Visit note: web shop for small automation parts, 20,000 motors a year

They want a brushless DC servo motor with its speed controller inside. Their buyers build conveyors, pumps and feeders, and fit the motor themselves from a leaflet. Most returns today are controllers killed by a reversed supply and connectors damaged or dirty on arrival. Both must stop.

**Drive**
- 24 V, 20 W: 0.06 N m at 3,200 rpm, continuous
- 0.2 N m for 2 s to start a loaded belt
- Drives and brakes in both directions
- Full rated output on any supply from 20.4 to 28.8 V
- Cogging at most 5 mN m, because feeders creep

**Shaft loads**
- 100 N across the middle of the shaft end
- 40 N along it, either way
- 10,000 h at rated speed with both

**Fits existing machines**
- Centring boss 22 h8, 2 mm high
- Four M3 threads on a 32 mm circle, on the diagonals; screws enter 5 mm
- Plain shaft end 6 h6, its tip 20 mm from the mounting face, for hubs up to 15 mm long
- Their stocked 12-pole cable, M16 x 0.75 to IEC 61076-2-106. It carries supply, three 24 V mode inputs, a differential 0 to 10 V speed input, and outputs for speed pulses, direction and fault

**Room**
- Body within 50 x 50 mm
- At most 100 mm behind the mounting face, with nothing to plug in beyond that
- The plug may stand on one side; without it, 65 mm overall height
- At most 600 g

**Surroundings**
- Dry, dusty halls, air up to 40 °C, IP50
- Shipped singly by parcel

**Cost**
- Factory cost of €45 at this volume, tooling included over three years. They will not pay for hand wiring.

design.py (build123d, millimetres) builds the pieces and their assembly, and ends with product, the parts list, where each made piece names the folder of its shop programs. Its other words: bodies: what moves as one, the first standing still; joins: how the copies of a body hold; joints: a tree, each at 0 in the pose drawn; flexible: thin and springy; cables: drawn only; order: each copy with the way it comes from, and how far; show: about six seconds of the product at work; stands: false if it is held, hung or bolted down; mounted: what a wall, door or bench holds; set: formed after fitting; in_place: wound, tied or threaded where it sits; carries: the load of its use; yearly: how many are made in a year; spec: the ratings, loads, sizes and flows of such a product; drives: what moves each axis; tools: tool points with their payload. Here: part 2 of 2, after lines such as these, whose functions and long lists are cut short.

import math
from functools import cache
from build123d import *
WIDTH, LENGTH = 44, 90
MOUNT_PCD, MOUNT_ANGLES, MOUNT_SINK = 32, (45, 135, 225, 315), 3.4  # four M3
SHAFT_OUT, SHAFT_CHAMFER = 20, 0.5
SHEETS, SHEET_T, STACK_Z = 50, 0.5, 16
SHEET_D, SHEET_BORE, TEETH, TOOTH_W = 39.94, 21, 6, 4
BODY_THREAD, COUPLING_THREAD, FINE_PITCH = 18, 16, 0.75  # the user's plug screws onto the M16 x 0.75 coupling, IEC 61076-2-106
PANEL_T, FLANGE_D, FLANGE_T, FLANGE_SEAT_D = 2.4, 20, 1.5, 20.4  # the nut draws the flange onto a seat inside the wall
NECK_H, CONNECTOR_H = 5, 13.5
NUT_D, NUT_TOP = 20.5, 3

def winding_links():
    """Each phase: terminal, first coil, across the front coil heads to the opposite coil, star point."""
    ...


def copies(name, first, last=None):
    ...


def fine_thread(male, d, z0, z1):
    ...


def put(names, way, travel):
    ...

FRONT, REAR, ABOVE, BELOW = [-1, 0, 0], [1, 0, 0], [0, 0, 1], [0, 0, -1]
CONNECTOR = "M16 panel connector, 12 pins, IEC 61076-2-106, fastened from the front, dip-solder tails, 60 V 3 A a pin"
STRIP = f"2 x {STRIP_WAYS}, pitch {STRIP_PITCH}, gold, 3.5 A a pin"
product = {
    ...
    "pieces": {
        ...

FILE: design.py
        "Hall sensor": {"bought": "linear Hall sensor DRV5055A4QLPG, 5 V, 169 mT either way", "material": "epoxy", "finish": "black plastic", "grams": 0.1},
        "MOSFET": {"bought": "MOSFET CSD18543Q3A, 60 V 12 A", "material": "epoxy", "finish": "black plastic", "grams": 0.03},
        "Board socket": {"bought": f"socket strip {STRIP}", "material": "PBT-GF30 V0", "finish": "black plastic", "grams": 0.7},
        "Stator header": {"bought": f"board stacking pin header {STRIP}", "material": "phosphor bronze", "finish": "gold", "grams": 1},
        "Connector header": {"bought": f"right-angle pin header {STRIP}", "material": "phosphor bronze", "finish": "gold", "grams": 0.5},
        "Connector shell": {"bought": CONNECTOR, "material": "brass", "finish": "nickel",
                            "threads": [fine_thread(True, BODY_THREAD, -PANEL_T, NECK_H), fine_thread(True, COUPLING_THREAD, NECK_H, CONNECTOR_H)]},
        "Connector insert": {"bought": CONNECTOR, "material": "PA6", "finish": "black plastic"},
        "Connector pin": {"bought": CONNECTOR, "material": "brass", "finish": "gold"},
        "Connector nut": {"bought": "slotted ring nut M18 x 0.75", "material": "brass", "finish": "nickel", "threads": [fine_thread(False, BODY_THREAD, 0, NUT_TOP)]},
        "Label": {"bought": "blank self-adhesive polyester label 42 x 14", "material": "PET", "finish": "white plastic"},
    },
    "bodies": {
        "frame": ["Housing-1"],
        "rotor": ["Shaft-1", "Shaft ring-1", "Rotor core-1", "Ring magnet-1", *copies("Balance ring", 2), "Bearing inner ring-1", "Rear bearing inner ring-1"],
    },
    "joins": [
        *[["Shaft-1", name, "press"] for name in ("Bearing inner ring-1", "Rear bearing inner ring-1")],
        *[["Shaft-1", name, "glue"] for name in ("Shaft ring-1", "Rotor core-1", *copies("Balance ring", 2))],  # retaining compound, good to 175 C
        ["Bearing outer ring-1", "Front shield-1", "glue"],  # the same; the circlip backs it up
        ["Ring magnet-1", "Rotor core-1", "glue"],
        ["Circlip-1", "Front shield-1", "snap"],
        ["Wave washer-1", "Rear shield-1", "snap"],
        *[[a, b, "glue"] for a, b in zip(copies("Lamination", SHEETS), copies("Lamination", 2, SHEETS))],  # bonding varnish
        *[[name, "Housing-1", "glue"] for name in copies("Lamination", SHEETS)],
        ["Front insulator-1", "Lamination-1", "glue"],  # the winding's varnish
        *[[name, "Lamination-1", "glue"] for name in copies("Slot liner", TEETH)],
        ["Rear insulator-1", f"Lamination-{SHEETS}", "glue"],
        *[[name, insulator, "tie"] for name in copies("Coil", TEETH) for insulator in ("Front insulator-1", "Rear insulator-1")],
        *[[name, other, how] for name in copies("Terminal", 4) for other, how in (("Rear insulator-1", "press"), ("Sensor board-1", "solder"))],
        ["Rear insulator-1", "Sensor board-1", "stake"],
        ["Insulating disc-1", "Sensor board-1", "glue"],
        *[[name, "Sensor board-1", "solder"] for name in (*copies("Hall sensor", 3), "Stator header-1")],
        *[[name, "Controller board-1", "solder"] for name in (*copies("MOSFET", 6), *copies("Board socket", 2))],
        *[[name, "Connector board-1", "solder"] for name in (*copies("Connector pin", 12), "Connector header-1")],
        ["Thermal pad-1", "Rear shield-1", "glue"],  # both its faces are tacky; the shield squeezes it onto the MOSFETs
        ["Protective cap-1", "Connector shell-1", "press"],  # it is pulled off by hand before the motor is plugged in
        ["Label-1", "Housing-1", "glue"],
    ],
    "joints": [{"name": "shaft", "type": "hinge", "on": "frame", "moves": "rotor", "at": [0, 0, WIDTH / 2], "axis": [1, 0, 0]}],
    "drives": [{"joint": "shaft", "by": ["Coil-1", "Ring magnet-1"], "rated": 0.06, "peak": 0.2, "speed": 3200 * 6, "brake": False}],
    "tools": [{"on": "Shaft-1", "at": [-SHAFT_OUT / 2, 0, WIDTH / 2], "payload_kg": 10}],
    # +24 V, 1.5 A rated and 5 A peak: from the user's supply, fused at 4 A slow and cut by the emergency stop's contactor, through two connector pins a pole,
    # the connector board's polarity guard and suppressor, and two pins a pole of the connector header, to the bridge and its two hybrid capacitors.
    # +5 V, 45 mA: from the controller's regulator, for its microcontroller and amplifiers and, through the stator header, the three linear Hall sensors.
    # Motor: six MOSFETs, two pins a phase of the stator header, the sensor board's tracks, the terminals, two coils a phase, the star point.
    # A shunt under each half bridge reads its phase both ways, so that driving and braking are both held to 4.6 A. That peak lasts 3 s; an I2t model,
    # which starts from the stator's thermistor, then folds it back to 1.5 A. It brakes into the supply, which needs a capacitor or a braking resistor.
    # It runs on 20.4 to 28.8 V. At 31 V the bridge switches off, before the 30 V suppressor conducts.
    # Linear Hall sensors and the stator's thermistor: through the stator header to the microcontroller's analogue inputs.
    # Three mode inputs, the differential speed input and three short-proof outputs: from eight connector pins through the connector header.
    # The boards plug into each other, so that the winding's links are the only wires.
    "cables": winding_links(),
    "order": [
        {"group": "sensors", "steps": [{"put": ["Sensor board-1"]}, put("Stator header-1", REAR, 10), put(copies("Hall sensor", 3), FRONT, 10), put("Insulating disc-1", FRONT, 10)]},
        {"group": "stator", "steps": [
            {"put": ["Lamination-1"]}, *[put(name, REAR, 5) for name in copies("Lamination", 2, SHEETS)],
            put("Front insulator-1", FRONT, 10), put(copies("Slot liner", TEETH), REAR, 30), put("Rear insulator-1", REAR, 10), put(copies("Terminal", 4), REAR, 10),
            {"put": copies("Coil", TEETH), "in_place": "wound"}, put("@sensors", REAR, 15)]},
        {"group": "rotor", "steps": [
            {"put": ["Shaft-1"]}, put("Balance ring-1", REAR, 80), put("Rotor core-1", REAR, 80), put("Ring magnet-1", REAR, 80), put("Balance ring-2", REAR, 50),
            put(["Rear bearing inner ring-1", "Rear bearing outer ring-1"], REAR, 15)]},
        {"group": "front", "steps": [
            {"put": ["Front shield-1"]}, put(["Bearing inner ring-1", "Bearing outer ring-1"], REAR, 15), put("Circlip-1", REAR, 10), put("@rotor", REAR, 40),
            put("Shaft ring-1", FRONT, 25)]},
        {"group": "connector", "steps": [
            {"put": ["Connector board-1"]}, put("Connector header-1", BELOW, 10), put(["Connector shell-1", "Connector insert-1", *copies("Connector pin", 12)], ABOVE, 10)]},
        {"group": "controller", "steps": [
            {"put": ["Controller board-1"]}, put(copies("MOSFET", 6), REAR, 5), put(copies("Board socket", 2), FRONT, 10)]},
        {"group": "rear", "steps": [{"put": ["Rear shield-1"]}, put("Wave washer-1", FRONT, 15)]},
        {"put": ["Housing-1"]},
        {"put": ["@connector"], "path": [[0, 0, -19], [45, 0, 0]]},
        put("Connector nut-1", ABOVE, 20),  # finger-tight; it is tightened once the controller is in
        put("@stator", FRONT, 75),
        put("@front", FRONT, 90),
        put(copies("Shield screw", 4), FRONT, 15),
        put("@controller", REAR, 30),
        put(copies("Board screw", 3), REAR, 20),
        put("Thermal pad-1", REAR, 15),
        put("@rear", REAR, 20),
        put(copies("Shield screw", 5, 8), REAR, 15),
        put("Label-1", ABOVE, 5),
        put("Protective cap-1", ABOVE, 15),
    ],
    "show": [{"move": {"shaft": 1080}, "seconds": 2.5}, {"move": {"shaft": -720}, "seconds": 2.5}, {"move": {"shaft": 0}, "seconds": 1.5}],
    "stands": False,
    "mounted": ["Front shield-1"],
    "carries": [{"on": ["Shaft-1"], "newtons": 100}],
    "spec": {  # the mass is an estimate: about half a kilogram
        "size": [LENGTH + SHAFT_OUT, WIDTH, None], "grams": 520, "volts": 24, "watts": 36, "ip": 50,
        "mates": [["Front shield-1", f"PCD {MOUNT_PCD}"], ["Connector shell-1", f"M{COUPLING_THREAD}x{FINE_PITCH}"]],
        "loads": [{"on": "Shaft-1", "newtons": 100, "way": [0, 0, -1], "at": [-SHAFT_OUT / 2, 0, WIDTH / 2]},
                  {"on": "Shaft-1", "newtons": 40, "way": [1, 0, 0], "at": [-SHAFT_OUT, 0, WIDTH / 2]},
                  {"joint": "shaft", "newton_metres": 0.2}],
    },
}
